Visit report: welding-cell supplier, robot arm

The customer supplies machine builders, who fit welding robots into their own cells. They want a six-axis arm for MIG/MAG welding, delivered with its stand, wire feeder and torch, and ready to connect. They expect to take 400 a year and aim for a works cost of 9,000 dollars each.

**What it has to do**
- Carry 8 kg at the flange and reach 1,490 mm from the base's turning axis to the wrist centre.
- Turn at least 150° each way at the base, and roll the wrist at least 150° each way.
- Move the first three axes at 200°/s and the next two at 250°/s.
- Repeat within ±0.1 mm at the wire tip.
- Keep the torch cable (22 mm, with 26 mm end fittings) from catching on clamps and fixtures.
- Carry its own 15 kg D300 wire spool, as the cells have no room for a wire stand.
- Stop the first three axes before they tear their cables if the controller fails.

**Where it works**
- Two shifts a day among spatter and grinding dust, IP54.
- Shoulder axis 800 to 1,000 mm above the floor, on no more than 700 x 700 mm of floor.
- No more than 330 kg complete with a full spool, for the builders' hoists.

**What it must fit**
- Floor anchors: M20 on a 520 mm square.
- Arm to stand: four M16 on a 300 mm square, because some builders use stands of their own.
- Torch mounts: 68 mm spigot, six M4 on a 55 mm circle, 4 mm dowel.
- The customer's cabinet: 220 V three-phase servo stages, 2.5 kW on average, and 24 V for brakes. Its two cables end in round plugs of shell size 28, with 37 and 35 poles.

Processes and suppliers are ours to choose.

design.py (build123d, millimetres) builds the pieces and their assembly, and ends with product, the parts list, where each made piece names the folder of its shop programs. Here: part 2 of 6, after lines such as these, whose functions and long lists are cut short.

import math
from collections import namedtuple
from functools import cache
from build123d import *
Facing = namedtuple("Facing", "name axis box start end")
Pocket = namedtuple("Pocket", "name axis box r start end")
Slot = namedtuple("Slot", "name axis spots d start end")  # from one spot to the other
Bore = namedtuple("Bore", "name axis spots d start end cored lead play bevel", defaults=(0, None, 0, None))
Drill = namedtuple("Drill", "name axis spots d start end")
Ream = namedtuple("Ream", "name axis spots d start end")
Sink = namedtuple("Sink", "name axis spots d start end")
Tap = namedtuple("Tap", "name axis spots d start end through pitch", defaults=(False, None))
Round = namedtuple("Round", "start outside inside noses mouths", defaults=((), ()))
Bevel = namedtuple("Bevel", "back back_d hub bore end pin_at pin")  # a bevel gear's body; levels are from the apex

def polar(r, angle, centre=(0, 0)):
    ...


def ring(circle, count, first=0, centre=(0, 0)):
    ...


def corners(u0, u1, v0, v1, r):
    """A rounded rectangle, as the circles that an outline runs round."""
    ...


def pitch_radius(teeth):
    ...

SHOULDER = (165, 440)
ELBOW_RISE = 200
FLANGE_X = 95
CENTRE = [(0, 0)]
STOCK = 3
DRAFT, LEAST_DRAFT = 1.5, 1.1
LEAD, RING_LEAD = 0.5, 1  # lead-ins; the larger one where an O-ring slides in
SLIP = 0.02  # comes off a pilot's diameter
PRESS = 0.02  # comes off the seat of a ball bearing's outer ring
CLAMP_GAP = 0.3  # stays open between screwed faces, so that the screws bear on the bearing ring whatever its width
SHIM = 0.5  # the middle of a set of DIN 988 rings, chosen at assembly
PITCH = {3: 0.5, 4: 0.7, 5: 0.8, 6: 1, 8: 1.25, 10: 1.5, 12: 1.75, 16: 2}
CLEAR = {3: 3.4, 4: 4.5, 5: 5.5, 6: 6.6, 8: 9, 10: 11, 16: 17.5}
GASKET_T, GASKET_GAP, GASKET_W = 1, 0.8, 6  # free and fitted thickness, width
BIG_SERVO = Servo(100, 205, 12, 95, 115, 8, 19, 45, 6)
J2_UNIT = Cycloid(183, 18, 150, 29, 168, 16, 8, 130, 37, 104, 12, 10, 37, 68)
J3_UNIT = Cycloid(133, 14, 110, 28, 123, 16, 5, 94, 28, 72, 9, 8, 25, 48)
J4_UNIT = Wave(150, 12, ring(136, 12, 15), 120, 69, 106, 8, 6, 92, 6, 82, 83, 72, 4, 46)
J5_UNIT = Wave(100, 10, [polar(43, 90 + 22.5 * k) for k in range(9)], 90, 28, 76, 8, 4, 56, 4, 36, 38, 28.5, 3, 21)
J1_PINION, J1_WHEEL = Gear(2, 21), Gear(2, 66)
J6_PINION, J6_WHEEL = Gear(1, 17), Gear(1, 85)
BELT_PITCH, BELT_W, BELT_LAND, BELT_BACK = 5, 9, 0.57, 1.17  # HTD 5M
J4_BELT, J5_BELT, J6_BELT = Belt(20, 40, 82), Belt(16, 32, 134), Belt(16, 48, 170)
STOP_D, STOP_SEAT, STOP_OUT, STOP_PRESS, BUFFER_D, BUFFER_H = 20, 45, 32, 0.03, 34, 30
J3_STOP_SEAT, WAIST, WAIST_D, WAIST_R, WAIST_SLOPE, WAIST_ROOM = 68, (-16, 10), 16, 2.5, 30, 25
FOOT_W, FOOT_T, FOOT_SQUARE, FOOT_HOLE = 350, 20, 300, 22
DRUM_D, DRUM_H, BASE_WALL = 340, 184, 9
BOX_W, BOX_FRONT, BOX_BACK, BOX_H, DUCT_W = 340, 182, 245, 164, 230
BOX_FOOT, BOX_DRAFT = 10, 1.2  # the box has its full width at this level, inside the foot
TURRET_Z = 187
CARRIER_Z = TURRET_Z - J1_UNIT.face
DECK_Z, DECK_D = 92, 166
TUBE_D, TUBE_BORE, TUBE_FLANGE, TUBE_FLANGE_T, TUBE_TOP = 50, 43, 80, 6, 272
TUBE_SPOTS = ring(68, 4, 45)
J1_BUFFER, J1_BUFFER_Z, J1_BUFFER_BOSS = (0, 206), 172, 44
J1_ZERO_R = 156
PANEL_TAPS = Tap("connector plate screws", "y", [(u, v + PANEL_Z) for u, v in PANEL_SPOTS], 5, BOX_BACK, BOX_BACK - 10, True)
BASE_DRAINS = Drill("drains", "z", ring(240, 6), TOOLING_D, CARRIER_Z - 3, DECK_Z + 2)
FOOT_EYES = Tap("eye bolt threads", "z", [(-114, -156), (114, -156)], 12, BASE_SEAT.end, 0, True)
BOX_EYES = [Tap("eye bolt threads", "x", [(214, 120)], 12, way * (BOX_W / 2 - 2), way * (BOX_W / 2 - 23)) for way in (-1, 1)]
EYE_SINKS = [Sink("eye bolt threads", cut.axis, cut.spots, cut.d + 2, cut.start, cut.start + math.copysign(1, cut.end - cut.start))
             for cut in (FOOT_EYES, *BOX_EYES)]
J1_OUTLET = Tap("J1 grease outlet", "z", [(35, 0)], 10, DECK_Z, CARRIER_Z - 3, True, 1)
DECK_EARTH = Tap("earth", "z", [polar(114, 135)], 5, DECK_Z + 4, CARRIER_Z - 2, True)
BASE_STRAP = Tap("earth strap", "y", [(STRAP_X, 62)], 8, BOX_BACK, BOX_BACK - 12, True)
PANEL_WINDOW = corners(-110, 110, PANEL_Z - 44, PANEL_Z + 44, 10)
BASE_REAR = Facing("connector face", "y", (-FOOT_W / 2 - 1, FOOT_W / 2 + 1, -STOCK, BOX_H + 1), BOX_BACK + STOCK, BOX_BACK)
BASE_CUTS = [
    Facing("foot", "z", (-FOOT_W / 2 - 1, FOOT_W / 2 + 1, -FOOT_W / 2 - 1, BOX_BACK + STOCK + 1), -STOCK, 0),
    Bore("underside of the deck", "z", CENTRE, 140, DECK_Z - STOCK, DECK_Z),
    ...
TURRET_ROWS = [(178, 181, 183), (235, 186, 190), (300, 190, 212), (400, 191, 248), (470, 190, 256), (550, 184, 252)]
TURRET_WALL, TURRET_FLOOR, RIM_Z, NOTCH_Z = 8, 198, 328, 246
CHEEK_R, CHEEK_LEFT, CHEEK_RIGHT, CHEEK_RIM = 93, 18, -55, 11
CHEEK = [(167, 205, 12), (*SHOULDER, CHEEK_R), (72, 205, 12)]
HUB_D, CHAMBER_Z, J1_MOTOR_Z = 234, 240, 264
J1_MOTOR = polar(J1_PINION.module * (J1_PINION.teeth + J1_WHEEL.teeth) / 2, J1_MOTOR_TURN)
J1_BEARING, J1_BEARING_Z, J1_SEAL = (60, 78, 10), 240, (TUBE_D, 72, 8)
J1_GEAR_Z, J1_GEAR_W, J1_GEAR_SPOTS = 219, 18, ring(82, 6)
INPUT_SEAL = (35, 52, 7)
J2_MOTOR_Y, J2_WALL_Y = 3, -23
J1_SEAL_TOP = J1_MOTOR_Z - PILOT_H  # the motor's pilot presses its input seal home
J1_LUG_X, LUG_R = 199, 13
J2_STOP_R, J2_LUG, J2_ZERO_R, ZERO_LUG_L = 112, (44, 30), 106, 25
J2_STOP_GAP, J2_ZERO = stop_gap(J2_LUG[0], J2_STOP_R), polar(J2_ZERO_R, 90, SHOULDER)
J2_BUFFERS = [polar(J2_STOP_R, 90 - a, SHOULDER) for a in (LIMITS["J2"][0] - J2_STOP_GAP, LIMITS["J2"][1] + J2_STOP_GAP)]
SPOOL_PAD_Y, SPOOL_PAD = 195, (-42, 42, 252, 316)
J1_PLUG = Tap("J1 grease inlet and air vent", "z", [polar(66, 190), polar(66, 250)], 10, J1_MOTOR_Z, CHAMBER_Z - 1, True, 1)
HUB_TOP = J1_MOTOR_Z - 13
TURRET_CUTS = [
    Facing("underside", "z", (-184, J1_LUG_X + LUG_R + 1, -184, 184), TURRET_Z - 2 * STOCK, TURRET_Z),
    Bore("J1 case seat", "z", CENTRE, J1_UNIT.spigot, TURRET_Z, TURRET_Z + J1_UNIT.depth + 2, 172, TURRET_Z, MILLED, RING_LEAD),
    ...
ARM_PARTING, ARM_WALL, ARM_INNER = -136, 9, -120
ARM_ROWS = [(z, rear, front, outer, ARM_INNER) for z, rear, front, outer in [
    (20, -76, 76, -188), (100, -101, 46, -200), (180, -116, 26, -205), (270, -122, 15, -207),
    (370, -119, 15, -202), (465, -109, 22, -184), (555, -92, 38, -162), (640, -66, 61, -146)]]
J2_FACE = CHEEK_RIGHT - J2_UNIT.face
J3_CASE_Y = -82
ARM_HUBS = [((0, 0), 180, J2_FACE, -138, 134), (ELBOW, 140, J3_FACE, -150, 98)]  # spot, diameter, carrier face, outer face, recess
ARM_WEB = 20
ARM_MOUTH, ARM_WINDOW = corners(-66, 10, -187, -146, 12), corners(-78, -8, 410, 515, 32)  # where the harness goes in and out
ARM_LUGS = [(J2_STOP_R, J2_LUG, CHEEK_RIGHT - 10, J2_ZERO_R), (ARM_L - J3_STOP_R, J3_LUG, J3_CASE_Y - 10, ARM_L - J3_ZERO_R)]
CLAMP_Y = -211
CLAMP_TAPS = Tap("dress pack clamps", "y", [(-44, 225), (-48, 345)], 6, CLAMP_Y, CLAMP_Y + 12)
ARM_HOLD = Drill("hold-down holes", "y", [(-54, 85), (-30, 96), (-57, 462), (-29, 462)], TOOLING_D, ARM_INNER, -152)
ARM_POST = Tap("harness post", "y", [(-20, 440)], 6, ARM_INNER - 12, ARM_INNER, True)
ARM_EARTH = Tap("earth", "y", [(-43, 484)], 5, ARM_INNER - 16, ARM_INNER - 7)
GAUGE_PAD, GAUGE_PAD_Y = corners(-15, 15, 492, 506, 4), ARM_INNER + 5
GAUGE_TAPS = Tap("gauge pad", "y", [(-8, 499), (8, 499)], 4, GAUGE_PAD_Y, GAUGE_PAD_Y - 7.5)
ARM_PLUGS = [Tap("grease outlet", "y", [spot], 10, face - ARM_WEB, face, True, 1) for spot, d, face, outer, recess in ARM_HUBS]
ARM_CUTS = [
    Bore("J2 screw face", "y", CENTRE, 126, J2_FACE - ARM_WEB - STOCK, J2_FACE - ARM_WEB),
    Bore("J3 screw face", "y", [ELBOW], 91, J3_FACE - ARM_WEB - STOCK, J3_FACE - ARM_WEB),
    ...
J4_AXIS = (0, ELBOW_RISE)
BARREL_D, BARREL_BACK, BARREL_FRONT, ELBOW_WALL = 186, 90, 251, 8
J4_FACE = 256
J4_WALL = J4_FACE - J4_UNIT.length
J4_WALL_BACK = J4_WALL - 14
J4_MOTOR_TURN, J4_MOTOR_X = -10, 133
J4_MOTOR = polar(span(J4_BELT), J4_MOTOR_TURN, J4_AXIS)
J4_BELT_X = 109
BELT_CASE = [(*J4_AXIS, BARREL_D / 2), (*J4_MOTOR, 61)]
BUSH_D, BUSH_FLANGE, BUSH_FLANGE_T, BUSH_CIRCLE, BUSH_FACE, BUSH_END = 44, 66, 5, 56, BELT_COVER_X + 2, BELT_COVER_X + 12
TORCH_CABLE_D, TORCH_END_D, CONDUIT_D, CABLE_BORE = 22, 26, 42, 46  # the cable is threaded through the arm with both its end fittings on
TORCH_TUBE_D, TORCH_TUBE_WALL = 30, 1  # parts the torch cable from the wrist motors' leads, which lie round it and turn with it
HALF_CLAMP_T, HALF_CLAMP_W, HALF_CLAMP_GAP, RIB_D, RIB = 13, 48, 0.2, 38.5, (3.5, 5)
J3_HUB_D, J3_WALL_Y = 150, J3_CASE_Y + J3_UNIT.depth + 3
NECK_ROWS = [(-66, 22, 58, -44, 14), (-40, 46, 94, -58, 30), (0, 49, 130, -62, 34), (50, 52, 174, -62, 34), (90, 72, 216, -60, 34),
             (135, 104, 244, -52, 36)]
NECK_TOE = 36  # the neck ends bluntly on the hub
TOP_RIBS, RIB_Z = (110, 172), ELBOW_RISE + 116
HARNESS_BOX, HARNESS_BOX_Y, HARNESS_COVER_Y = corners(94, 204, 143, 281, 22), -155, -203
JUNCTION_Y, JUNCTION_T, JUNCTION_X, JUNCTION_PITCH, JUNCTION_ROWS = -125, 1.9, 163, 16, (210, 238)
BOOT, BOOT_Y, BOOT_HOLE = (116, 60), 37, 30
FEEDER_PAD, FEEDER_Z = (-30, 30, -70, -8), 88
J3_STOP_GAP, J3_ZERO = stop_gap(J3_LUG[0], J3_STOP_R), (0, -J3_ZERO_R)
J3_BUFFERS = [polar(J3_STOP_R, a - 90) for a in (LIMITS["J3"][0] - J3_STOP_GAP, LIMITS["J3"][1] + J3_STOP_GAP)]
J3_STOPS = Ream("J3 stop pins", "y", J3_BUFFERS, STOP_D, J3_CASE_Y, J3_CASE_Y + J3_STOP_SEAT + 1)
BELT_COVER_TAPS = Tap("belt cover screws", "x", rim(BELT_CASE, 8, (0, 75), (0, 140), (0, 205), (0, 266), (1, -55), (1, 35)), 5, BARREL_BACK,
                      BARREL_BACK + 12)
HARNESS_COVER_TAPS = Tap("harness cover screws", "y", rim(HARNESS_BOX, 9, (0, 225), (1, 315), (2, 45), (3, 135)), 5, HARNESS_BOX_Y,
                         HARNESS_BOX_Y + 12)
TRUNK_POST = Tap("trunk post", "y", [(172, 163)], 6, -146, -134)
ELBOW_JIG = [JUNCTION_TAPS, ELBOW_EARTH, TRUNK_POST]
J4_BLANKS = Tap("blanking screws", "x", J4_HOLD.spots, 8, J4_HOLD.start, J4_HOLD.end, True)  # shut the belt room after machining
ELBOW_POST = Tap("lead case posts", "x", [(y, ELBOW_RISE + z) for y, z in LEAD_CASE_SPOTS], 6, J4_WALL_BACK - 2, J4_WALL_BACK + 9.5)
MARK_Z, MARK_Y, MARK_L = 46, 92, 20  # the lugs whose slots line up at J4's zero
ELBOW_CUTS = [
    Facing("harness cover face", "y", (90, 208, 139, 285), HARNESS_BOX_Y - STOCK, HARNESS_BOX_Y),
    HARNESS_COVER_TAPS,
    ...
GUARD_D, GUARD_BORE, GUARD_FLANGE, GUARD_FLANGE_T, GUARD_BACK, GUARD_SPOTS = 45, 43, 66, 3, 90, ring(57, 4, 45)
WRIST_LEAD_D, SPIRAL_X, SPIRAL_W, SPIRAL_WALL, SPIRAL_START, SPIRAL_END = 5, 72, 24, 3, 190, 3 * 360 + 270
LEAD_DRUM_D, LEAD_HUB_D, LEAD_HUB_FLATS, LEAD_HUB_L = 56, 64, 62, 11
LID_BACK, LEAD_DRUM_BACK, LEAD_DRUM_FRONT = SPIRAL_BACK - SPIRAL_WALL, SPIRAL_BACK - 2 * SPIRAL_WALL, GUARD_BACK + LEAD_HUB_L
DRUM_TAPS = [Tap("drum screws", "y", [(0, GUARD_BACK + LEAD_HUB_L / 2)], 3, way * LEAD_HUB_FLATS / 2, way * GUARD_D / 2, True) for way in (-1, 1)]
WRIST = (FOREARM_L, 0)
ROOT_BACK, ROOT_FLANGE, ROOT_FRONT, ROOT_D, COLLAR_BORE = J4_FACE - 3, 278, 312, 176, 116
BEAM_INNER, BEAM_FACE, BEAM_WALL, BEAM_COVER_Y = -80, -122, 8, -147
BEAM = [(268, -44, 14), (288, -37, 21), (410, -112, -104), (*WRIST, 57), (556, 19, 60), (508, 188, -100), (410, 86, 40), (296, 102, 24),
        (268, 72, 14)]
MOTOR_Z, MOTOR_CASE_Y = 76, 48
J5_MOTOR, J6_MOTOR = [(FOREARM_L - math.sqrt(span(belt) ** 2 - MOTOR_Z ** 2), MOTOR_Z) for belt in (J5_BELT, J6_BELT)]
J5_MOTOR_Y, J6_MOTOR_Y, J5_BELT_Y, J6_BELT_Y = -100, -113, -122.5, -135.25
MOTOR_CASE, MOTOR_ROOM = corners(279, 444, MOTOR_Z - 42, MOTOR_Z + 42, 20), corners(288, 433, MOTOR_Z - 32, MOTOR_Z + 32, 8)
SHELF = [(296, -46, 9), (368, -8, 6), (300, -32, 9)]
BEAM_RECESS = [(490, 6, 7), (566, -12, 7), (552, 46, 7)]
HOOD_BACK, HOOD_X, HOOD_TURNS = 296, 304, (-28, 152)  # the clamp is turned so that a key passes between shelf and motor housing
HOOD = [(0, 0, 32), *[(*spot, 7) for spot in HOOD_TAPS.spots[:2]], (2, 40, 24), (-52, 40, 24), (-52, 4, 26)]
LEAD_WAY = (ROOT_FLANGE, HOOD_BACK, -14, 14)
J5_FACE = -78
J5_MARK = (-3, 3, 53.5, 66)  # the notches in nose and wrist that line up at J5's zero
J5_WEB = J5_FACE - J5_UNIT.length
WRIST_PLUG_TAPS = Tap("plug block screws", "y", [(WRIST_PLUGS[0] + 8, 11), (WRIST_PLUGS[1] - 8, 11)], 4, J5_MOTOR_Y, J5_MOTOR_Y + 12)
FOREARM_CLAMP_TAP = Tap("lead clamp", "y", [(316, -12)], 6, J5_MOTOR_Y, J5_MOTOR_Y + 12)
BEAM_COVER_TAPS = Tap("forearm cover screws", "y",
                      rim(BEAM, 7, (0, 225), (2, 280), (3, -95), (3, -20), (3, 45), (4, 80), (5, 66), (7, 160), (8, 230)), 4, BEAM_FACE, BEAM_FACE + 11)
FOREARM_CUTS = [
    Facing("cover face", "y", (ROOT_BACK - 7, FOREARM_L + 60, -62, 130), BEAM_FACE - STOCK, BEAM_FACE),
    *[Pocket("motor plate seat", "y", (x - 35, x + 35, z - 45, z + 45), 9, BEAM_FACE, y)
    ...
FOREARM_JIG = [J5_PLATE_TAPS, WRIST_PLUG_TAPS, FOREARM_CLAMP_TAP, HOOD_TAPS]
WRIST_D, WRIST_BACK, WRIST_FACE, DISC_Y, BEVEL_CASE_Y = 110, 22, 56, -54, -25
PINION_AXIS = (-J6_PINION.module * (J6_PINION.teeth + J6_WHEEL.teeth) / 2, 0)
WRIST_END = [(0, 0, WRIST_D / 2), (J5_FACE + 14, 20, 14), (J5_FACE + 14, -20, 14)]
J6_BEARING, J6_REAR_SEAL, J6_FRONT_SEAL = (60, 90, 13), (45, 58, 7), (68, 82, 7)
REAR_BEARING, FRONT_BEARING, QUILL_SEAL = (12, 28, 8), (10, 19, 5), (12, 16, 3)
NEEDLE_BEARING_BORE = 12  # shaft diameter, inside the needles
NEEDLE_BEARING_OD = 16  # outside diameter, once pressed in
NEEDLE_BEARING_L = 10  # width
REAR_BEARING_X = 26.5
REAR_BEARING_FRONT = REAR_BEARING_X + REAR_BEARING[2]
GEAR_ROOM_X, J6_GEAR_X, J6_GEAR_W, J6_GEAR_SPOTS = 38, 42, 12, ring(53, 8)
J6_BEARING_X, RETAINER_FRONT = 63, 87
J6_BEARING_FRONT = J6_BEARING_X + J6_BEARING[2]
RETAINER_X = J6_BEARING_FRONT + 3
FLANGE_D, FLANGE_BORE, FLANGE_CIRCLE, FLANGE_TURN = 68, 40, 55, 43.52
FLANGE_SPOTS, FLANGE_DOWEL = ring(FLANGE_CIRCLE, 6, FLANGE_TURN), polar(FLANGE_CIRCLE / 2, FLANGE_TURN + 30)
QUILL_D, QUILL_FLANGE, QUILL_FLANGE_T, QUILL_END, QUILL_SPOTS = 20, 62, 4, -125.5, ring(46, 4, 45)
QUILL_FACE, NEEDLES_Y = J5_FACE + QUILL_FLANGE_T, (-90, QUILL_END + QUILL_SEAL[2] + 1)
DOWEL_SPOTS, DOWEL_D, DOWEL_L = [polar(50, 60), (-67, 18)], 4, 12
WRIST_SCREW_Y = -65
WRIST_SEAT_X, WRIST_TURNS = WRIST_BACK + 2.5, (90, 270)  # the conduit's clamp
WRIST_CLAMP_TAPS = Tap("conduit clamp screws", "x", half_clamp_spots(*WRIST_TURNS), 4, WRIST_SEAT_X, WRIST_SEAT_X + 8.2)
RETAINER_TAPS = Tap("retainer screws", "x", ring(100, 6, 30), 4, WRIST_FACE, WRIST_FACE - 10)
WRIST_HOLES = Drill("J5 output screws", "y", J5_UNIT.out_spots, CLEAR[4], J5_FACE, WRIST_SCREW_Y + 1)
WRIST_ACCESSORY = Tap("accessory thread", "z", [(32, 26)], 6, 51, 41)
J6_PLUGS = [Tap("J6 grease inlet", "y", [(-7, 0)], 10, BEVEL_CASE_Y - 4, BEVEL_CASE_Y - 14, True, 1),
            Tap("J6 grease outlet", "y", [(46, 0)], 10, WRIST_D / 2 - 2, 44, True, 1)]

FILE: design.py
WRIST_CUTS = [
    Facing("J5 face", "y", (-58, 62, -58, 58), J5_FACE - 4, J5_FACE),
    Bore("quill seat", "y", CENTRE, QUILL_FLANGE, J5_FACE, QUILL_FACE + 0.5, 0, J5_FACE),
    Bore("room for the bevel pinion", "y", CENTRE, 27, QUILL_FACE + 0.5, BEVEL_CASE_Y - 13),
    Pocket("room for the bevel wheel", "y", (4, 23, -22.5, 22.5), 6, QUILL_FACE + 0.5, PINION_AXIS[0] + 15),
    Pocket("room for the wheel's rim", "y", (4, 17, -16, 16), 5.1, PINION_AXIS[0] + 15, PINION_AXIS[0] + 21.5),
    Pocket("J5 zero notch", "y", J5_MARK, 2.5, J5_FACE, J5_FACE + 8),
    Facing("front", "x", (J5_FACE - 5, 57, -57, 57), WRIST_FACE + 4, WRIST_FACE),
    Bore("room for the J6 gear", "x", CENTRE, 90, WRIST_FACE, GEAR_ROOM_X),
    Bore("room for the pinion", "x", [PINION_AXIS], REAR_BEARING[1] + 6, WRIST_FACE, REAR_BEARING_FRONT),
    Bore("rear seal seat", "x", CENTRE, J6_REAR_SEAL[1], GEAR_ROOM_X, GEAR_ROOM_X - 8, 0, GEAR_ROOM_X),
    Bore("cable bore", "x", CENTRE, CABLE_BORE, GEAR_ROOM_X - 8, WRIST_BACK - 3),
    Bore("pinion bearing seat", "x", [PINION_AXIS], REAR_BEARING[1] - PRESS / 2, REAR_BEARING_FRONT, REAR_BEARING_X - SHIM, 0, REAR_BEARING_FRONT),
    Bore("way for the pinion shaft", "x", [PINION_AXIS], 23, REAR_BEARING_X - SHIM, 22),
    Ream("dowels", "x", DOWEL_SPOTS, DOWEL_D, WRIST_FACE, WRIST_FACE - DOWEL_L / 2 - 1),
    RETAINER_TAPS,
    Bore("screw seats", "y", J5_UNIT.out_spots, 8, DISC_Y + 1, WRIST_SCREW_Y),
    WRIST_HOLES,
    *[Bore("grease plug face", "y", plug.spots, 17, plug.start + 5, plug.start) for plug in J6_PLUGS],
    *J6_PLUGS,
    Pocket("conduit clamp seat", "x", (-HALF_CLAMP_W / 2 - 0.5, HALF_CLAMP_W / 2 + 0.5, -41, 41), 9, WRIST_BACK - 1, WRIST_SEAT_X),
]
RETAINER_HOLES = Drill("retainer screws", "x", RETAINER_TAPS.spots, CLEAR[4], RETAINER_X, WRIST_FACE)
BEARING_HOUSING_CUTS = [
    Bore("pinion bearing seat", "x", [PINION_AXIS], FRONT_BEARING[1] - PRESS / 2, WRIST_FACE, WRIST_FACE + FRONT_BEARING[2] + SHIM, 0, WRIST_FACE),
    Ream("dowels", "x", DOWEL_SPOTS, DOWEL_D + SLIP, WRIST_FACE, WRIST_FACE + DOWEL_L / 2 + 1),
    Bore("way for the gear's hub", "x", CENTRE, 78, WRIST_FACE, J6_BEARING_X + 1, 0, WRIST_FACE),  # the bearing's side is set from this bore
    Bore("J6 bearing seat", "x", CENTRE, J6_BEARING[1], RETAINER_X, J6_BEARING_X, 0, RETAINER_X),
    RETAINER_HOLES,
]

# ---------------------------------------------------------------- torch, feeder and spool
MOUNT_BACK, MOUNT_FRONT, MOUNT_SEAT, MOUNT_D, FLUTE_W = FLANGE_X - 5, 130, 105, 80, 9.5
TORCH_FLANGE_D, TORCH_FLANGE_T, SENSOR_D, SENSOR_END = 82, 8, 48, 204
# the torch is drawn onto the mount's face by three screws under its boot, centred by a spigot and clocked by a dowel
SPIGOT_D, TORCH_CIRCLE, INSERT_D, INSERT_L = 40, 62, 8, 10
TORCH_SPOTS, TORCH_DOWEL = ring(TORCH_CIRCLE, 3, FLANGE_TURN + 90), polar(TORCH_CIRCLE / 2, FLANGE_TURN + 30)
NECK_D, NECK_START, NECK_BEND_X, NECK_BEND, NECK_R, NECK_TIP, NOZZLE_L = 20, 257, 420, 22, 100, 18, 80
CHANNEL_T, CHANNEL_R, CHANNEL_Y, CHANNEL_W = 6.35, 11, -20, 128
CHANNEL_FRONT, CHANNEL_BACK, CHANNEL_SIDE = 32, -340, [(-105, 88), (-232, 48)]  # a side's ends: x and depth
FEEDER_BASE = FEEDER_Z + CHANNEL_T
FEEDER_SPOTS = [(u, CHANNEL_Y + v) for u in (-150, -310) for v in (-30, 30)]
DRIVE_SPOTS, FEEDER_PORTS, UNION_Z, UNION_X, UNION_WAYS = [(-118, 180), (-78, 180)], (12, -18), 312, (-205, -372, -392), (-1, 1, -1)
SPOOL, SPOOL_D, SPOOL_W, SPOOL_BORE, SPOOL_Y = (-198, 392), 300, 103, 52, 224  # D300 spool
ARM_PLATE_T, ARM_PLATE_R, GUIDE_Z, GUIDE_X, GUIDE_Y, GUIDE = 7.94, 15, 581, (-390, -312), 300, (-352, 272)
SPOOL_PLATE = [(48, 246), (48, 322), (-110, 322), (GUIDE_X[1], 550), (GUIDE_X[1], GUIDE_Z - ARM_PLATE_T - ARM_PLATE_R),
               (GUIDE_X[0], GUIDE_Z - ARM_PLATE_T - ARM_PLATE_R), (GUIDE_X[0], 512), (-165, 246)]
SPOOL_PLATE_OUT = SPOOL_PAD_Y + ARM_PLATE_T
GUARD_T, WIRE_SLOT_W = 2, 66  # the wire wanders along the slot as it comes off from flange to flange
GUIDE_HOLE, GUIDE_BUSH_T = 22, 2.5  # the wire is live, so two bushes keep its coupling off the bracket

COLLAR_L = 6  # the shoulder of a motor's shaft
TUBE_RING_Z = 100
CABLE_TUBE = Round(DECK_Z - TUBE_FLANGE_T, [(TUBE_FLANGE, DECK_Z), (TUBE_D - SLIP, TUBE_TOP)], [(TUBE_BORE, TUBE_TOP)], [(TUBE_TOP, 46.4)])
CABLE_TUBE_CUTS = [Drill("flange screws", "z", TUBE_SPOTS, CLEAR[5], CABLE_TUBE.start, DECK_Z),
                   Pocket("notch for the grease outlet", "z", (26, 48, -11, 11), 9, CABLE_TUBE.start, DECK_Z + 0.5)]
STOP_PIN = Round(-STOP_SEAT, [(STOP_D + STOP_PRESS, STOP_OUT)], [], [(-STOP_SEAT, STOP_D - 2)])
J3_STOP_PIN = STOP_PIN._replace(start=-J3_STOP_SEAT, noses=[(-J3_STOP_SEAT, STOP_D - 2)])
STOP_PIN_TAP = Tap("puller thread", "z", CENTRE, 8, STOP_OUT, STOP_OUT - 10)
J1_GEAR_TOP = J1_GEAR_Z + J1_GEAR_W
CENTRE_GEAR = Round(J1_GEAR_Z, [(J1_WHEEL.module * (J1_WHEEL.teeth + 2), J1_GEAR_TOP), (66, J1_BEARING_Z)], [(J1_BEARING[0], J1_BEARING_Z)])
CENTRE_GEAR_CUTS = [Bore("screw seats", "z", J1_GEAR_SPOTS, 10, J1_GEAR_TOP, J1_GEAR_TOP - 6),
                    Drill("screws", "z", J1_GEAR_SPOTS, CLEAR[5], J1_GEAR_TOP - 6, J1_GEAR_Z)]
PINION_SEAT, PINION_TOP = J1_MOTOR_Z - COLLAR_L, J1_SEAL_TOP - 0.5
MOTOR_PINION = Round(J1_GEAR_Z - 2, [(J1_PINION.module * (J1_PINION.teeth + 2), J1_GEAR_TOP + 1), (INPUT_SEAL[0], PINION_TOP)],
                     [(BIG_SERVO.shaft, PINION_SEAT), (BIG_SERVO.shaft + 7, PINION_TOP)], [(PINION_TOP, 32.8)])
KEYWAY_DEPTH = {6: 2.8, 3: 1.4}  # DIN 6885, in the hub
J4_INPUT, J5_INPUT = J4_FACE - J4_UNIT.end, J5_FACE - J5_UNIT.end
J4_PULLEY_TEETH = (J4_BELT_X - 6.5, J4_BELT_X + 6.5)
J4_PULLEY = Round(J4_PULLEY_TEETH[0], [(2 * (pitch_radius(J4_BELT.large) - BELT_LAND), J4_INPUT - 6), (J4_UNIT.hub + 6, J4_INPUT + 3)],
                  [(GUARD_D + 3, J4_INPUT), (J4_UNIT.hub, J4_INPUT + 3)])
J4_PULLEY_CUTS = [Drill("screws", "z", ring(J4_UNIT.in_circle, 6), CLEAR[4], J4_INPUT, J4_INPUT - 6)]
GUARD_FRONT = J4_FACE + GUARD_FLANGE_T
GUARD_TUBE = Round(GUARD_BACK, [(GUARD_D, J4_FACE - 10), (J4_UNIT.bore - 2 * SLIP, J4_FACE), (GUARD_FLANGE, GUARD_FRONT)], [(GUARD_BORE, GUARD_FRONT)],
                   [(GUARD_BACK, GUARD_D - 0.4)], [(GUARD_FRONT, GUARD_BORE + 2)])
GUARD_TUBE_CUTS = [Drill("flange screws", "z", GUARD_SPOTS, CLEAR[3], GUARD_FRONT, J4_FACE),
                   *[Drill("tips of the drum screws", "y", cut.spots, 3.1, cut.end, cut.end - math.copysign(2, cut.end)) for cut in DRUM_TAPS]]
# a lip in the drum covers the guard tube's rear edge
LEAD_DRUM = Round(LEAD_DRUM_BACK, [(LEAD_DRUM_D, GUARD_BACK), (LEAD_HUB_D, LEAD_DRUM_FRONT)],
                  [(LEAD_DRUM_D - 2 * SPIRAL_WALL, GUARD_BACK - SPIRAL_WALL), (GUARD_BORE, GUARD_BACK), (GUARD_D + 0.2, LEAD_DRUM_FRONT)])
J5_PULLEY = Round(J5_BELT_Y - 5.5, [(2 * (pitch_radius(J5_BELT.large) - BELT_LAND), J5_INPUT + 3)],
                  [(36, J5_INPUT - 7), (QUILL_D + 2, J5_INPUT), (J5_UNIT.hub, J5_INPUT + 3)])
J5_PULLEY_CUTS = [Drill("screws", "z", ring(J5_UNIT.in_circle, 6), CLEAR[3], J5_INPUT - 7, J5_INPUT)]
# the torch tube is shut in between the lips of two bushes: it is pressed into the front one, turns with the forearm and runs in the rear one
LIP_D, LIP_X, TUBE_PLAY, BUSH_PRESS = TORCH_TUBE_D - 2 * TORCH_TUBE_WALL - 0.4, HOOD_X - 3, 1.5, 0.08
TORCH_TUBE = (BUSH_FACE - GASKET_GAP + TUBE_PLAY, LIP_X)
REAR_BUSH = Round(BUSH_FACE - BUSH_FLANGE_T, [(BUSH_FLANGE, BUSH_FACE), (BUSH_D - 0.2, BUSH_END + 6)],
                  [(LIP_D, BUSH_FACE), (TORCH_TUBE_D + 0.4, BUSH_END + 6)],
                  mouths=[(BUSH_FACE - BUSH_FLANGE_T, TORCH_TUBE_D), (BUSH_END + 6, TORCH_TUBE_D + 3)])
REAR_BUSH_CUTS = [Drill("flange screws", "z", ring(BUSH_CIRCLE, 4, 45), CLEAR[4], REAR_BUSH.start, BUSH_FACE)]
FRONT_BUSH = Round(HOOD_BACK - 12, [(39, HOOD_BACK - 3), (50, HOOD_BACK), (CABLE_BORE + BUSH_PRESS, HOOD_X - 1)],
                   [(TORCH_TUBE_D - BUSH_PRESS, LIP_X), (LIP_D, HOOD_X - 1)], mouths=[(HOOD_BACK - 12, TORCH_TUBE_D + 1.2)])
J6_PULLEY_SEAT, SHAFT_END_D, SHAFT_KEY, SHAFT_KEY_L, SHAFT_KEY_Y = -138.5, 10, 3, 10, -132.6
# the shaft has a thrust washer and a shim at each end of the quill: the pinion's shim (0.3 to 0.7) sets the mesh, and then the pulley's
# (0.1 to 0.9) the float; under load the teeth always press the bevel pinion back onto its washer
FLOAT, THRUST_T = 0.1, 1
PULLEY_SHOULDER = QUILL_END - THRUST_T - FLOAT - SHIM
J6_PULLEY = Round(J6_BELT_Y - 5.75, [(2 * (pitch_radius(J6_BELT.large) - BELT_LAND), J6_BELT_Y + 5.75), (QUILL_D, PULLEY_SHOULDER)],
                  [(20, J6_PULLEY_SEAT), (SHAFT_END_D, PULLEY_SHOULDER)])
QUILL_SEAT = NEEDLE_BEARING_OD - PRESS
PIN_GUARD = 17  # this bore stands 0.5 off the bevel pinion's hub, so that its pin cannot walk out
QUILL = Round(QUILL_END, [(QUILL_D - SLIP, J5_FACE), (QUILL_FLANGE - SLIP, QUILL_FACE)],
              [(QUILL_SEAT, NEEDLES_Y[1] + NEEDLE_BEARING_L), (14, NEEDLES_Y[0]), (QUILL_SEAT, NEEDLES_Y[0] + NEEDLE_BEARING_L + LEAD),
               (PIN_GUARD, QUILL_FACE)])
QUILL_CUTS = [Drill("screws", "z", QUILL_SPOTS, CLEAR[3], QUILL_FACE, J5_FACE),
              Sink("countersinks", "z", QUILL_SPOTS, 6.72, QUILL_FACE, QUILL_FACE - 1.7)]
FLAT_DEPTH = 0.6
# shims behind the thrust washer and the front bearing bring the bevel gears into mesh; the one behind the rear bearing takes up the end play
PINION_BODY = Bevel(PINION_AXIS[0] - QUILL_FACE - SHIM - THRUST_T, 17.8, 16, SHAFT_END_D, 28, 24.7, 3)
WHEEL_BODY = Bevel(12.5, 36, 20, REAR_BEARING[0], 21, 16.8, 4)
TRANSFER_PIN, PINION_PIN = [Drill("cross pin", "x", [(0, level)], body.pin, -body.bore / 2, body.bore / 2)
                            for body, level in ((PINION_BODY, PINION_AXIS[0] - PINION_BODY.pin_at), (WHEEL_BODY, WHEEL_BODY.pin_at))]
TRANSFER_SHAFT = Round(J6_PULLEY_SEAT + 0.3, [(SHAFT_END_D, PULLEY_SHOULDER), (NEEDLE_BEARING_BORE, PINION_AXIS[0] - PINION_BODY.end),
                                              (SHAFT_END_D - SLIP, PINION_AXIS[0] - 15)], [])
TRANSFER_TAP = Tap("end screw", "z", CENTRE, 3, TRANSFER_SHAFT.start, TRANSFER_SHAFT.start + 8)
PINION_TEETH = (J6_GEAR_X - 1, J6_GEAR_X + J6_GEAR_W + 1)
FRONT_JOURNAL = FRONT_BEARING[0] - SLIP  # slides into its bearing as the wrist is closed
PINION_SHAFT = Round(8, [(REAR_BEARING[0], REAR_BEARING_FRONT), (14.4, PINION_TEETH[0]), (J6_PINION.module * (J6_PINION.teeth + 2), PINION_TEETH[1]),
                         (12.6, WRIST_FACE), (FRONT_JOURNAL, WRIST_FACE + FRONT_BEARING[2])], [])
J6_WEB = J6_GEAR_X + J6_GEAR_W

FLANGE_GEAR = Round(27, [(J6_REAR_SEAL[0], J6_GEAR_X), (J6_WHEEL.module * (J6_WHEEL.teeth + 2), J6_WEB), (FLANGE_D, J6_BEARING_X)],
                    [(FLANGE_BORE, J6_WEB), (J6_BEARING[0], J6_BEARING_X)], [(27, 42)])
FLANGE_GEAR_CUTS = [Drill("screws", "z", J6_GEAR_SPOTS, CLEAR[3], J6_WEB, J6_GEAR_X)]
TOOL_FLANGE = Round(J6_WEB + CLAMP_GAP, [(J6_BEARING[0], J6_BEARING_FRONT), (FLANGE_D - 0.03, FLANGE_X)], [(FLANGE_BORE, FLANGE_X)])
TOOL_FLANGE_CUTS = [Tap("gear screws", "z", J6_GEAR_SPOTS, 3, TOOL_FLANGE.start, TOOL_FLANGE.start + 9),
                    Tap("tool screws", "z", FLANGE_SPOTS, 4, FLANGE_X, FLANGE_X - 8),
                    Ream("dowel", "z", [FLANGE_DOWEL], DOWEL_D + SLIP, FLANGE_X, FLANGE_X - DOWEL_L / 2 - 1)]
RETAINER_SEAT, J6_MARK = RETAINER_FRONT - 4.5, 1.5  # half the width of the marks that line up at J6's zero
RETAINER = Round(J6_BEARING_FRONT, [(J6_BEARING[1] - SLIP, RETAINER_X + CLAMP_GAP), (WRIST_D, RETAINER_FRONT)],
                 [(78, RETAINER_FRONT - J6_FRONT_SEAL[2]), (J6_FRONT_SEAL[1], RETAINER_FRONT)])
RETAINER_CUTS = [Bore("screw seats", "z", RETAINER_TAPS.spots, 7.6, RETAINER_FRONT, RETAINER_SEAT),
                 Drill("screws", "z", RETAINER_TAPS.spots, CLEAR[4], RETAINER_SEAT, RETAINER_X),
                 Pocket("J6 zero mark", "z", (44, 58, -J6_MARK, J6_MARK), 1.25, RETAINER_FRONT, RETAINER_FRONT - 1)]
TORCH_MOUNT = Round(MOUNT_BACK, [(88, 102), (MOUNT_D, MOUNT_FRONT)], [(FLANGE_D, FLANGE_X), (SPIGOT_D, MOUNT_FRONT)])
INSERT_TAPS = Tap("inserts", "z", TORCH_SPOTS, INSERT_D, MOUNT_FRONT, MOUNT_FRONT - INSERT_L - 3, False, 1)
TORCH_MOUNT_CUTS = [Drill("screws", "z", FLANGE_SPOTS, CLEAR[4], FLANGE_X, MOUNT_SEAT),
                    Ream("flange dowel", "z", [FLANGE_DOWEL], DOWEL_D, FLANGE_X, FLANGE_X + DOWEL_L / 2 + 1),
                    Pocket("J6 zero mark", "z", (42, 48, -J6_MARK, J6_MARK), 1.25, MOUNT_BACK, MOUNT_BACK + 5),
                    Ream("torch dowel", "z", [TORCH_DOWEL], DOWEL_D, MOUNT_FRONT, MOUNT_FRONT - DOWEL_L / 2 - 1), INSERT_TAPS]
FLUTE = (FLANGE_CIRCLE / 2, MOUNT_D / 2 + 2)  # from each screw's seat out to the side
GUIDE_BUSH = Round(-3.5, [(GUIDE_HOLE - 0.4, 0), (32, GUIDE_BUSH_T)], [(16.2, GUIDE_BUSH_T)])


# ================================================================ modelling helpers
SUB = Mode.SUBTRACT


def point(axis, spot, level):
    u, v = spot[:2]
    return Vector({"x": (level, u, v), "y": (u, level, v), "z": (u, v, level)}[axis])


def plane(axis, level):
    """The sketch plane across an axis, whose coordinates are those of a spot."""
    return {"x": Plane.YZ.offset(level), "y": Plane.XZ.offset(-level), "z": Plane.XY.offset(level)}[axis]


def at(axis, spot, level, way=1, turn=0):
    """A place whose z points along the axis (way 1) or against it, with its x at the angle turn among the spots."""
    return Plane(point(axis, spot, level), point(axis, polar(1, turn), 0), point(axis, (0, 0), way)).location


def sign(value):
    return 1 if value > 0 else -1


def tangents(circles, inset=0):
    """For a line drawn anticlockwise round circles (u, v, r; r negative in a hollow): where it meets, passes and leaves each."""
    circles = [(u, v, r - inset if r else 0) for u, v, r in circles]
    ways = [math.degrees(math.atan2(b[1] - a[1], b[0] - a[0]) - math.asin((b[2] - a[2]) / math.dist(a[:2], b[:2]))) - 90
            for a, b in zip(circles, circles[1:] + circles[:1])]
    out = []
    for c, first, last in zip(circles, ways[-1:] + ways, ways):
        sweep = (last - first) % 360 if c[2] >= 0 else -((first - last) % 360)
        out.append([polar(c[2], first + sweep * k / 2, c) for k in range(3)])
    return out


def outline(circles, inset=0):
    arcs, edges = tangents(circles, inset), []
    for arc, after in zip(arcs, arcs[1:] + arcs[:1]):
        if math.dist(arc[0], arc[2]) > 1e-6:
            edges.append(Edge.make_three_point_arc(*arc))
        edges.append(Edge.make_line(arc[2], after[0]))
    return Face(Wire(edges))


def prism(axis, shape, start, end, draft=0, edge=0, inset=0):
    """An outline (or the circles of one) drawn along an axis; it narrows toward its end, whose edge is rounded."""
    face, height = shape if isinstance(shape, Face) else outline(shape, inset), abs(end - start)
    solid = Solid.extrude_taper(face, (0, 0, height), draft) if draft else Solid.extrude(face, (0, 0, height))
    if edge:
        solid = solid.fillet(edge, solid.faces().sort_by(Axis.Z)[-1].edges())
    if (end > start) == (axis == "y"):
        solid = solid.mirror(Plane.XY)
    return solid.moved(plane(axis, start).location)


def block(x0, x1, y0, y1, z0, z1):
    return Solid.make_box(abs(x1 - x0), abs(y1 - y0), abs(z1 - z0), Plane((min(x0, x1), min(y0, y1), min(z0, z1))))


def disc(spot, d):
    return Face(Wire.make_circle(d / 2, Plane((*spot, 0))))


def polygon(points):
    return Face(Wire.make_polygon(points))


def turned(profile, axis="z", spot=(0, 0)):
    """A closed profile of (diameter, level) revolved about an axis through a spot."""
    return Solid.revolve(polygon([(d / 2, 0, z) for d, z in profile]), 360, Axis.Z).moved(at(axis, spot, 0))


def rod(axis, spot, d, start, end, draft=0, edge=0):
    height = abs(end - start)
    solid = Solid.make_cone(d / 2, d / 2 - height * math.tan(math.radians(draft)), height) if draft else Solid.make_cylinder(d / 2, height)
    if edge:
        solid = solid.fillet(edge, solid.faces().sort_by(Axis.Z)[-1].edges())
    return solid.moved(at(axis, spot, start, sign(end - start), 37))


def both_ways(axis, shape, parting, low, high, edge=0, inset=0):
    """An outline drawn to both sides of a mould's parting, with draft."""
    return prism(axis, shape, parting, low, DRAFT, edge, inset).fuse(prism(axis, shape, parting, high, DRAFT, edge, inset))


def ridge(axis, pull, low, high, draft=DRAFT, reach=400):
    """All between two levels, with both faces leaning in from the parting of a mould that is pulled across the axis."""
    lean, third = reach * math.tan(math.radians(draft)), ({"x", "y", "z"} - {axis, pull}).pop()
    spots = [(low, 0), (low + lean, -reach), (high - lean, -reach), (high, 0), (high - lean, reach), (low + lean, reach)]
    face = polygon([point(axis, (0, 0), a) + point(pull, (0, 0), p) + point(third, (0, 0), -900) for a, p in spots])
    return Solid.extrude(face, point(third, (0, 0), 1800))


def beam(rows, parting, radii, wall=0):
    """A box section lofted along z through rows (z, x0, x1, y0, y1), with draft from the parting; wall gives the room inside."""
    wires = []
    for z, x0, x1, y0, y1 in rows:
        x0, x1, y0, y1 = x0 + wall, x1 - wall, y0 + wall, y1 - wall
        a, b = [max(min(r - wall, 0.4 * (x1 - x0), 0.8 * abs(y - parting)), 3) for r, y in zip(radii, (y0, y1))]
        da, db = [r + (abs(y - parting) - r) * math.tan(math.radians(2 * DRAFT)) for r, y in ((a, y0), (b, y1))]
        circles = [(x0, parting, 0), (x0 + da, y0 + a, a), (x1 - da, y0 + a, a), (x1, parting, 0), (x1 - db, y1 - b, b), (x0 + db, y1 - b, b)]
        wires.append(outline(circles).outer_wire().moved(Pos(0, 0, z)))
    return Solid.make_loft(wires)


def blend(part, solid, radius):
    """Adds a solid to the part, with a fillet where they meet."""
    add(solid)
    fillet(part.edges(Select.NEW), radius)


def tap_drill(cut):
    return round(cut.d - (cut.pitch or PITCH[cut.d]) + 0.01, 1)


def ream_drill(cut):
    return round(cut.d - (0.2 if cut.d < 13 else 0.5), 1)


def drilled_past(cut):
    """How far the drill's full diameter goes past a blind thread or dowel seat."""
    return 1 if isinstance(cut, Ream) else 2.5 * (cut.pitch or PITCH[cut.d])


def cutters(cut):
    """The solids that a cut takes away."""
    way, depth = sign(cut.start - cut.end), abs(cut.start - cut.end)
    if isinstance(cut, Facing):
        u0, u1, v0, v1 = cut.box
        return [prism(cut.axis, polygon([(u0, v0), (u1, v0), (u1, v1), (u0, v1)]), cut.start + way, cut.end)]
    if isinstance(cut, Pocket):
        return [prism(cut.axis, corners(*cut.box, cut.r), cut.start + way * LEAD, cut.end)]
    if isinstance(cut, Slot):
        return [prism(cut.axis, [(*spot, cut.d / 2) for spot in cut.spots], cut.start + way * LEAD, cut.end)]
    side = [(cut.d, LEAD), (cut.d, -depth), (0, -depth)]
    if isinstance(cut, Bore) and cut.lead is not None:
        mouth, d, bevel = (cut.lead - cut.start) * way, cut.d + cut.play, cut.bevel or LEAD
        side = [(d + 2 * bevel, LEAD), (d + 2 * bevel, mouth), (d, mouth - bevel), (d, -depth), (0, -depth)]
    elif isinstance(cut, Sink):
        side = [(cut.d, 0), (cut.d - 2 * depth, -depth), (0, -depth)]
    elif isinstance(cut, Ream) or isinstance(cut, Tap) and not cut.through:
        core, floor = tap_drill(cut) if isinstance(cut, Tap) else ream_drill(cut), -depth - drilled_past(cut)
        side = [*side[:2], (core, -depth), (core, floor), (0, floor - 0.18 * core)]
    tool = turned([(0, side[0][1]), *side])
    return [tool.moved(at(cut.axis, spot, cut.start, way, 23)) for spot in cut.spots]


def machine(cuts):
    """Takes the cuts out of the part that is being built."""
    add([tool for cut in cuts for tool in cutters(cut)], mode=SUB)


def holes(axis, spots, d, start, end):
    add([rod(axis, spot, d, start, end) for spot in spots], mode=SUB)


# ================================================================ castings
@cache
def base_outside():
    with BuildPart() as part:
        add(rod("z", (0, 0), DRUM_D - 4, 10, DRUM_H, 1.2))
        add(prism("z", corners(-BOX_W / 2, BOX_W / 2, BOX_FRONT, BOX_BACK + 30, 10), BOX_FOOT, BOX_H, BOX_DRAFT, 5))
        blend(part, prism("z", corners(-DUCT_W / 2, DUCT_W / 2, 60, BOX_FRONT + 30, 10), 10, BOX_H - 14, 1.2), 4)
        blend(part, prism("z", corners(-FOOT_W / 2, FOOT_W / 2, -FOOT_W / 2, BOX_BACK + 36, 10), -STOCK, FOOT_T, DRAFT, 1.5), 2)
        add(rod("z", J1_BUFFER, J1_BUFFER_BOSS + 2, BOX_H - 20, J1_BUFFER_Z + STOCK, 2))
        # the well round the J1 reducer, over the deck
        add(rod("z", (0, 0), DRUM_D - 2 * BASE_WALL - 12, DRUM_H + 1, CARRIER_Z - 3, DRAFT, 8), mode=SUB)
        blend(part, rod("z", (0, 0), DECK_D, CARRIER_Z - 5, CARRIER_Z + 5 + STOCK, 5), 4)
        add(rod("z", (0, J1_ZERO_R - 2), 20, CARRIER_Z - 5, DRUM_H, DRAFT))
    return part.part


@cache
def base_room():
    """The cable room under the deck, the duct, the connector box with its window."""
    inside = DRUM_D - 2 * BASE_WALL - 4
    with BuildPart() as part:
        add(rod("z", (0, 0), inside, -STOCK - 20, DECK_Z + 3, 0, 8))
        add(rod("z", (0, 0), 140, DECK_Z + 5, DECK_Z - STOCK, 5), mode=SUB)
        add([prism("z", corners(72, inside / 2 + 9, -5, 5, 4), DECK_Z + 5, DECK_Z - 30, 2).rotate(Axis.Z, turn) for turn in (30, 150, 210, 270, 330)],
            mode=SUB)  # ribs
        add(prism("z", corners(-BOX_W / 2 + 12, BOX_W / 2 - 12, BOX_FRONT + 12, BOX_BACK - 9, 10), -STOCK - 20, BOX_H - 10, 0, 5))
        add(prism("z", corners(-DUCT_W / 2 + 12, DUCT_W / 2 - 12, 100, BOX_FRONT + 30, 10), -STOCK - 20, BOX_H - 26, 0, 5) - rod("z", (0, 0),
                DRUM_D - 2, DECK_Z - 4, DRUM_H))
        add(prism("y", PANEL_WINDOW, BOX_BACK - 20, BOX_BACK + 10))
        holes("z", [J1_BUFFER], J1_BUFFER_BOSS - 4, BOX_H, J1_BUFFER_Z - STOP_SEAT - 10)
        for cut in BOX_EYES:
            holes("x", cut.spots, 26, cut.start, 0.92 * cut.end)
        add(block(-FOOT_W / 2 - 9, FOOT_W / 2 + 9, BOX_BACK + STOCK, BOX_BACK + 40, -STOCK - 20, BOX_H + 6))
    return part.part


def make_base():
    with BuildPart() as part:
        add(base_outside())
        add(base_room(), mode=SUB)
        machine([*BASE_CUTS, BASE_DRAINS, BASE_REAR, PANEL_TAPS, BASE_STRAP, DECK_EARTH, J1_OUTLET, FOOT_EYES, *BOX_EYES, *EYE_SINKS])
    return part.part


def bowl(rows, wall=0):
    """The turret's body: round behind, drawn forward under the shoulder."""
    return Solid.make_loft([Wire([
        Edge.make_ellipse(reach - wall, half - wall, Plane.XY.offset(z), -90, 90),
        Edge.make_three_point_arc((0, half - wall, z), (wall - half, 0, z), (0, wall - half, z))]) for z, half, reach in rows])


@cache
def turret_cheek():
    with BuildPart() as part:
        add(prism("y", CHEEK, 0, CHEEK_LEFT, 2, 2))
        add(prism("y", CHEEK, 0, CHEEK_RIGHT + 2, DRAFT))
        add(rod("y", SHOULDER, 2 * CHEEK_R - 4, CHEEK_RIGHT + 4, CHEEK_RIGHT - STOCK, DRAFT))
        for spot in J2_BUFFERS:
            toward = [(a + 2 * b) / 3 for a, b in zip(SHOULDER, spot)]
            add(prism("y", [(*spot, 21), (*toward, 28)], 0, CHEEK_RIGHT - STOCK, DRAFT))
        add(prism("y", [(*J2_ZERO, 10), (J2_ZERO[0], J2_ZERO[1] - 18, 13)], 0, CHEEK_RIGHT, DRAFT))
    return part.part


@cache
def turret_hub():
    """The gear case on the turret's floor, with bosses for seal, grease plugs and motor."""
    with BuildPart() as part:
        add([rod("z", (0, 0), HUB_D, TURRET_FLOOR - 5, HUB_TOP, 2, 14), rod("z", (0, 0), 100, CHAMBER_Z, J1_MOTOR_Z + 2, 5, 3),
             *[rod("z", spot, 28, CHAMBER_Z, J1_MOTOR_Z + STOCK, 5) for spot in J1_PLUG.spots],
             rod("z", J1_MOTOR, 138, CHAMBER_Z - 2, J1_MOTOR_Z + STOCK, 2), rod("z", J1_MOTOR, 72, TURRET_FLOOR - 5, CHAMBER_Z)])
    return part.part


@cache
def turret_outside():
    """The bowl is cut down to its rim, which rises to the cheek, and to the notch for the harness."""
    rim_line = [(-300, RIM_Z - 3, 0), (40, RIM_Z + 297, 300), (330, 417, 0), (330, 700, 0), (-300, 700, 0)]
    notch = [(-34, 420, 0), (42, NOTCH_Z + 28, 30), (320, NOTCH_Z - 2, 0), (320, 420, 0)]
    with BuildPart() as part:
        add(bowl(TURRET_ROWS))
        add([prism("y", rim_line, 250 * way, 0, DRAFT) for way in (-1, 1)], mode=SUB)
        add(prism("y", notch, -250, CHEEK_RIGHT + 12, DRAFT), mode=SUB)
        add(prism("x", polygon([(0, RIM_Z + 4), (0, 420), (-250, 420), (-250, RIM_Z - 60)]), -250, 20), mode=SUB)
        add(prism("z", [(J1_LUG_X, 0, LUG_R), (J1_LUG_X - 22, 0, LUG_R + 2)], TURRET_Z - 12, 238, 0, 10))
        add(ridge("z", "y", TURRET_Z - 2 * STOCK, 900, LEAST_DRAFT), mode=Mode.INTERSECT)
        add(prism("y", corners(*SPOOL_PAD, 8), 160, SPOOL_PAD_Y + STOCK, DRAFT))
        add([turret_cheek(), turret_hub()])
    return part.part


@cache
def turret_rooms():
    """What the two cores leave free: the bowl with the cheek's recess, and the gear chamber."""
    with BuildPart() as upper:
        add(bowl(TURRET_ROWS, TURRET_WALL))
        add(block(-300, 300, -300, 300, 100, TURRET_FLOOR), mode=SUB)
        add(turret_cheek(), mode=SUB)
        add(prism("y", CHEEK, CHEEK_LEFT + 1, J2_MOTOR_Y + STOCK, DRAFT, 3, CHEEK_RIM) - block(0, 300, -99, 99, 100, 300))
        add(prism("y", [(153, 226, 12), (194, 326, 12), (88, 342, 12), (95, 226, 12)], CHEEK_LEFT + 1, CHEEK_RIGHT + 15, 0, 6) - rod("y", SHOULDER,
                2 * CHEEK_R, -99, 99))
        add(rod("y", SHOULDER, J2_UNIT.spigot - 8, CHEEK_RIGHT - STOCK - 1, J2_WALL_Y - STOCK, 2, 3))
        add([turret_hub(), prism("y", corners(*SPOOL_PAD, 8), 200, SPOOL_PAD_Y - 22, 5)], mode=SUB)
    return upper.part, rod("z", (0, 0), 174, TURRET_Z - 60, CHAMBER_Z, 0, 8)


def make_turret():
    with BuildPart() as part:
        add(turret_outside())
        add(turret_rooms(), mode=SUB)
        machine(TURRET_CUTS)
    return part.part


@cache
def arm_outside():
    with BuildPart() as part:
        add(beam(ARM_ROWS, ARM_PARTING, (22, 10)))
        add(turned([(0, -128), (168, -128), (232, -220), (0, -220)], "y"), mode=SUB)  # scoop round the shoulder screws
        add([rod("y", spot, d, ARM_PARTING, face + 3 + STOCK, DRAFT) for spot, d, face, outer, recess in ARM_HUBS]
            + [rod("y", spot, d, ARM_PARTING, outer, 2, 1.5) for spot, d, face, outer, recess in ARM_HUBS]
            + [prism("y", corners(-w / 2, w / 2, middle - h / 2, middle + h / 2, 6), ARM_INNER - 4, tip, DRAFT, 2, -1)
               for middle, (w, h), tip, zero in ARM_LUGS]
            + [rod("y", spot, 26, CLAMP_Y + 18, CLAMP_Y - STOCK, 5) for spot in CLAMP_TAPS.spots])
        add(prism("y", [(0, J2_STOP_R - 8, J2_LUG[0] / 2 - 2), (0, 70, 30)], ARM_INNER - 3, J2_FACE + 1, DRAFT))  # ties J2's stop lug to the hub
        add(prism("y", GAUGE_PAD, ARM_INNER - 2, GAUGE_PAD_Y, DRAFT, 1))
    return part.part


@cache
def arm_rooms():
    """What the cores leave free: the way of the harness, with its window and its mouth in the scoop, and the recesses for the carrier screws."""
    shoulder, elbow = [rod("y", spot, recess, face - ARM_WEB - STOCK, outer - 25, 2) for spot, d, face, outer, recess in ARM_HUBS]
    with BuildPart() as part:
        add(beam(ARM_ROWS, ARM_PARTING - 6, (22, 14), ARM_WALL) & block(-200, 200, -300, 0, 126, 520))
        add([prism("y", ARM_WINDOW, -142, -235, DRAFT), prism("z", ARM_MOUTH, 56, 140), shoulder])
        holes("y", CLAMP_TAPS.spots, 24, CLAMP_Y, CLAMP_Y + 21)
        for cut in (ARM_POST, ARM_EARTH):
            holes("y", cut.spots, 18, ARM_INNER, cut.start)
    return part.part, elbow


def make_lower_arm():
    with BuildPart() as part:
        add(arm_outside())
        add(arm_rooms(), mode=SUB)
        machine([*ARM_CUTS, ARM_HOLD, ARM_POST, ARM_EARTH, GAUGE_TAPS, *ARM_PLUGS])
    return part.part


def zero_lug(x0, x1, z):
    return prism("y", corners(x0, x1, z + MARK_Z - 8, z + MARK_Z + 8, 3), 60, MARK_Y, 2, 1)


@cache
def elbow_outside():
    with BuildPart() as part:
        add(rod("x", J4_AXIS, BARREL_D, BARREL_BACK - 40, BARREL_FRONT + 40))
        blend(part, beam(NECK_ROWS, 0, (26, 20)) & ridge("z", "y", NECK_ROWS[0][0] + 1, 300) & ridge("x", "y", NECK_TOE, 400), 12)
        blend(part, prism("y", HARNESS_BOX, 0, HARNESS_BOX_Y - STOCK, DRAFT, inset=-4), 8)
        add(zero_lug(BARREL_FRONT - MARK_L, BARREL_FRONT + 9, ELBOW_RISE))
        add(ridge("x", "y", 0, BARREL_FRONT + 5), mode=Mode.INTERSECT)
        add(block(0, BARREL_BACK + 9, -120, 120, ELBOW_RISE - BARREL_D / 2 - 3, 400) - ridge("x", "y", BARREL_BACK - 7, 400), mode=SUB)
        add(prism("x", BELT_CASE, BARREL_BACK - 10, J4_MOTOR_X + 14) & ridge("x", "y", BARREL_BACK - 7, J4_MOTOR_X + 14))
        add([both_ways("y", disc((0, 0), J3_HUB_D), 0, J3_CASE_Y - STOCK, STOCK),
             prism("y", corners(FEEDER_PAD[0], FEEDER_PAD[1], 40, FEEDER_Z + STOCK + 1, 8), 0, FEEDER_PAD[2], DRAFT, 3),
             rod("y", BOOT, 58, 20, BOOT_Y + STOCK, 5),
             *[prism("y", [(*spot, 20), (0.6 * spot[0], 0.6 * spot[1], 26)], 0, J3_CASE_Y - STOCK, DRAFT) for spot in J3_BUFFERS],
             prism("y", [(*J3_ZERO, 10), (J3_ZERO[0], J3_ZERO[1] + 18, 13)], 0, J3_CASE_Y, DRAFT),
             *[both_ways("y", corners(x - 8, x + 8, ELBOW_RISE + 70, RIB_Z + STOCK, 4), 0, -32, 32, 2) for x in TOP_RIBS]])
        add(rod("y", (0, 0), J3_UNIT.spigot - 8, J3_CASE_Y - STOCK - 1, -24, 2, 6), mode=SUB)  # the J3 grease chamber
    return part.part


@cache
def elbow_room():
    """What the core leaves free: neck, harness box, belt room and the bore for the J4 unit."""
    bore = BARREL_D - 2 * ELBOW_WALL
    with BuildPart() as part:
        add(beam(NECK_ROWS, 0, (26, 20), ELBOW_WALL + 1) & block(0, 300, -99, 99, 26, 132))
        add(block(0, BARREL_BACK + 18, -99, 99, 94, 200), mode=SUB)
        add(prism("y", HARNESS_BOX, -50, HARNESS_BOX_Y - 30, inset=ELBOW_WALL - 1))
        add([rod("x", J4_AXIS, BARREL_D - 2, J4_WALL_BACK - STOCK, 300), rod("y", (0, 0), J3_HUB_D + 2, -99, 99),
             prism("y", corners(173, 200, 206, 261, 5), -60, JUNCTION_Y - STOCK), rod("y", J3_BUFFERS[1], 42, -99, J3_STOPS.end + 10)], mode=SUB)
        window = outline(corners(-33, 33, -32, 32, 8)).moved(Pos(*J4_MOTOR) * Rot(0, 0, J4_MOTOR_TURN))
        add([rod("x", J4_AXIS, bore + 1, BARREL_BACK + 5, J4_WALL_BACK - STOCK, 0, 6),
             prism("x", BELT_CASE, BARREL_BACK - 40, J4_MOTOR_X - STOCK, inset=ELBOW_WALL),
             rod("x", J4_AXIS, J4_UNIT.pilot - 8, J4_WALL_BACK - 10, J4_WALL + 10),
             rod("x", J4_AXIS, bore - 4, BARREL_FRONT + 45, J4_WALL + STOCK, 0, 6), prism("x", window, J4_MOTOR_X - 10, J4_MOTOR_X + 15)])
        holes("x", BELT_COVER_TAPS.spots, 15, BARREL_BACK - 7, BARREL_BACK + 20)
        holes("y", HARNESS_COVER_TAPS.spots, 11, HARNESS_BOX_Y - STOCK, HARNESS_BOX_Y + 18)
        add([prism("y", [(x, z, 6.5), (x, z - 16, 3)], TRUNK_POST.start - 2, TRUNK_POST.end + 7) for x, z in TRUNK_POST.spots], mode=SUB)
    return part.part


def make_elbow_housing():
    with BuildPart() as part:
        add(elbow_outside())
        add(elbow_room(), mode=SUB)
        machine([*ELBOW_CUTS, *ELBOW_JIG, J4_BLANKS, ELBOW_POST])
    return part.part


@cache
def forearm_outside():
    parting = BEAM_FACE - STOCK
    root = [(0, 0, ROOT_D / 2), (parting, ROOT_D / 2 + 3, 0), (parting, -56, 0)]
    with BuildPart() as beam_and_case:
        add(prism("y", BEAM, parting, BEAM_INNER + 1, DRAFT, 5))
        blend(beam_and_case, prism("y", MOTOR_CASE, BEAM_INNER - 10, MOTOR_CASE_Y, 1.2, 14), 8)
    with BuildPart() as part:
        add(prism("x", root, ROOT_BACK - 10, ROOT_FRONT + 10) & prism("y", corners(ROOT_BACK - 2 * STOCK, ROOT_FRONT + 3, -150, 150, 8), parting, 99,
                LEAST_DRAFT))
        front = part.faces().sort_by(Axis.X)[-1]
        fillet([edge for edge in front.edges() if edge.center().Y > parting + 1], 8)
        add([beam_and_case.part, rod("y", WRIST, 110, BEAM_INNER - 8, BEAM_INNER + STOCK, 3), zero_lug(ROOT_BACK - 3, ROOT_BACK + MARK_L, 0)])
        add(prism("y", SHELF, BEAM_INNER - 10, -24, DRAFT, 4))
        add([prism("y", BEAM_RECESS, BEAM_INNER + 2, BEAM_INNER - 2, 20),
             rod("y", WRIST, J5_UNIT.out - 4, BEAM_INNER + STOCK + 1, J5_WEB + STOCK, 2)], mode=SUB)
    return part.part

@cache
def forearm_room():
    """What the core leaves free: belt room, motor housing, the collar round the hood, and the leads' way."""
    with BuildPart() as part:
        add(prism("y", BEAM, BEAM_FACE - 30, BEAM_INNER - BEAM_WALL, inset=BEAM_WALL))
        add(rod("y", WRIST, 120, J5_WEB - 6 - STOCK, 0), mode=SUB)
        for (x, z), y in ((J5_MOTOR, J5_MOTOR_Y), (J6_MOTOR, J6_MOTOR_Y)):  # ledges for the motor plates
            add(block(x - 36, x + 36, y - STOCK, 0, z - 47, z + 60), mode=SUB)
        add(prism("y", MOTOR_ROOM, BEAM_FACE, MOTOR_CASE_Y - 10, 0, 6))
        add(prism("y", corners(ROOT_FLANGE - 2, ROOT_FRONT - 8, -44, 22, 8), BEAM_FACE, -66, 0, 5))
        holes("y", BEAM_COVER_TAPS.spots, 13, BEAM_FACE - STOCK, BEAM_INNER - 1)
        for cut in (WRIST_PLUG_TAPS, FOREARM_CLAMP_TAP):
            holes("y", cut.spots, 2 * cut.d + 2, J5_MOTOR_Y - STOCK, BEAM_INNER - 1)
        add(rod("x", (0, 0), COLLAR_BORE, ROOT_FRONT + 4, ROOT_FLANGE, 0, 6) - prism("y", MOTOR_CASE, -99, 99, inset=1)
            - prism("x", HOOD, ROOT_FLANGE - 1, HOOD_X))
        add([rod("x", (0, 0), CABLE_BORE - 2 * STOCK, ROOT_FLANGE - 4, HOOD_X + 1), prism("y", corners(*LEAD_WAY, 6), -70, 0)])
    return part.part


def make_forearm():
    with BuildPart() as part:
        add(forearm_outside())
        add(forearm_room(), mode=SUB)
        machine([*FOREARM_CUTS, *FOREARM_JIG])
    return part.part


@cache
def wrist_casting():
    end = [(u - 6 * (u < 0), v, r) for u, v, r in WRIST_END]
    with BuildPart() as part:
        add(prism("x", end, WRIST_FACE + 8, WRIST_BACK - 0.1, 0, 7) & ridge("x", "z", WRIST_BACK, WRIST_FACE + 4))
        add(rod("y", (0, 0), WRIST_D + 2, J5_FACE - 8, DISC_Y + 0.1, 0, 4) & ridge("y", "z", -200, DISC_Y))
        add(ridge("y", "z", J5_FACE - 4, 200), mode=Mode.INTERSECT)
        add(prism("y", [(0, 0, 28), (WRIST_BACK, 0, 35)], DISC_Y - 4, BEVEL_CASE_Y + 0.1, 8, 6) & ridge("y", "z", -200, BEVEL_CASE_Y))
    return part.part


def make_wrist_housing():
    with BuildPart() as part:
        add(wrist_casting())
        machine([*WRIST_CUTS, WRIST_CLAMP_TAPS, WRIST_ACCESSORY])
    return part.part
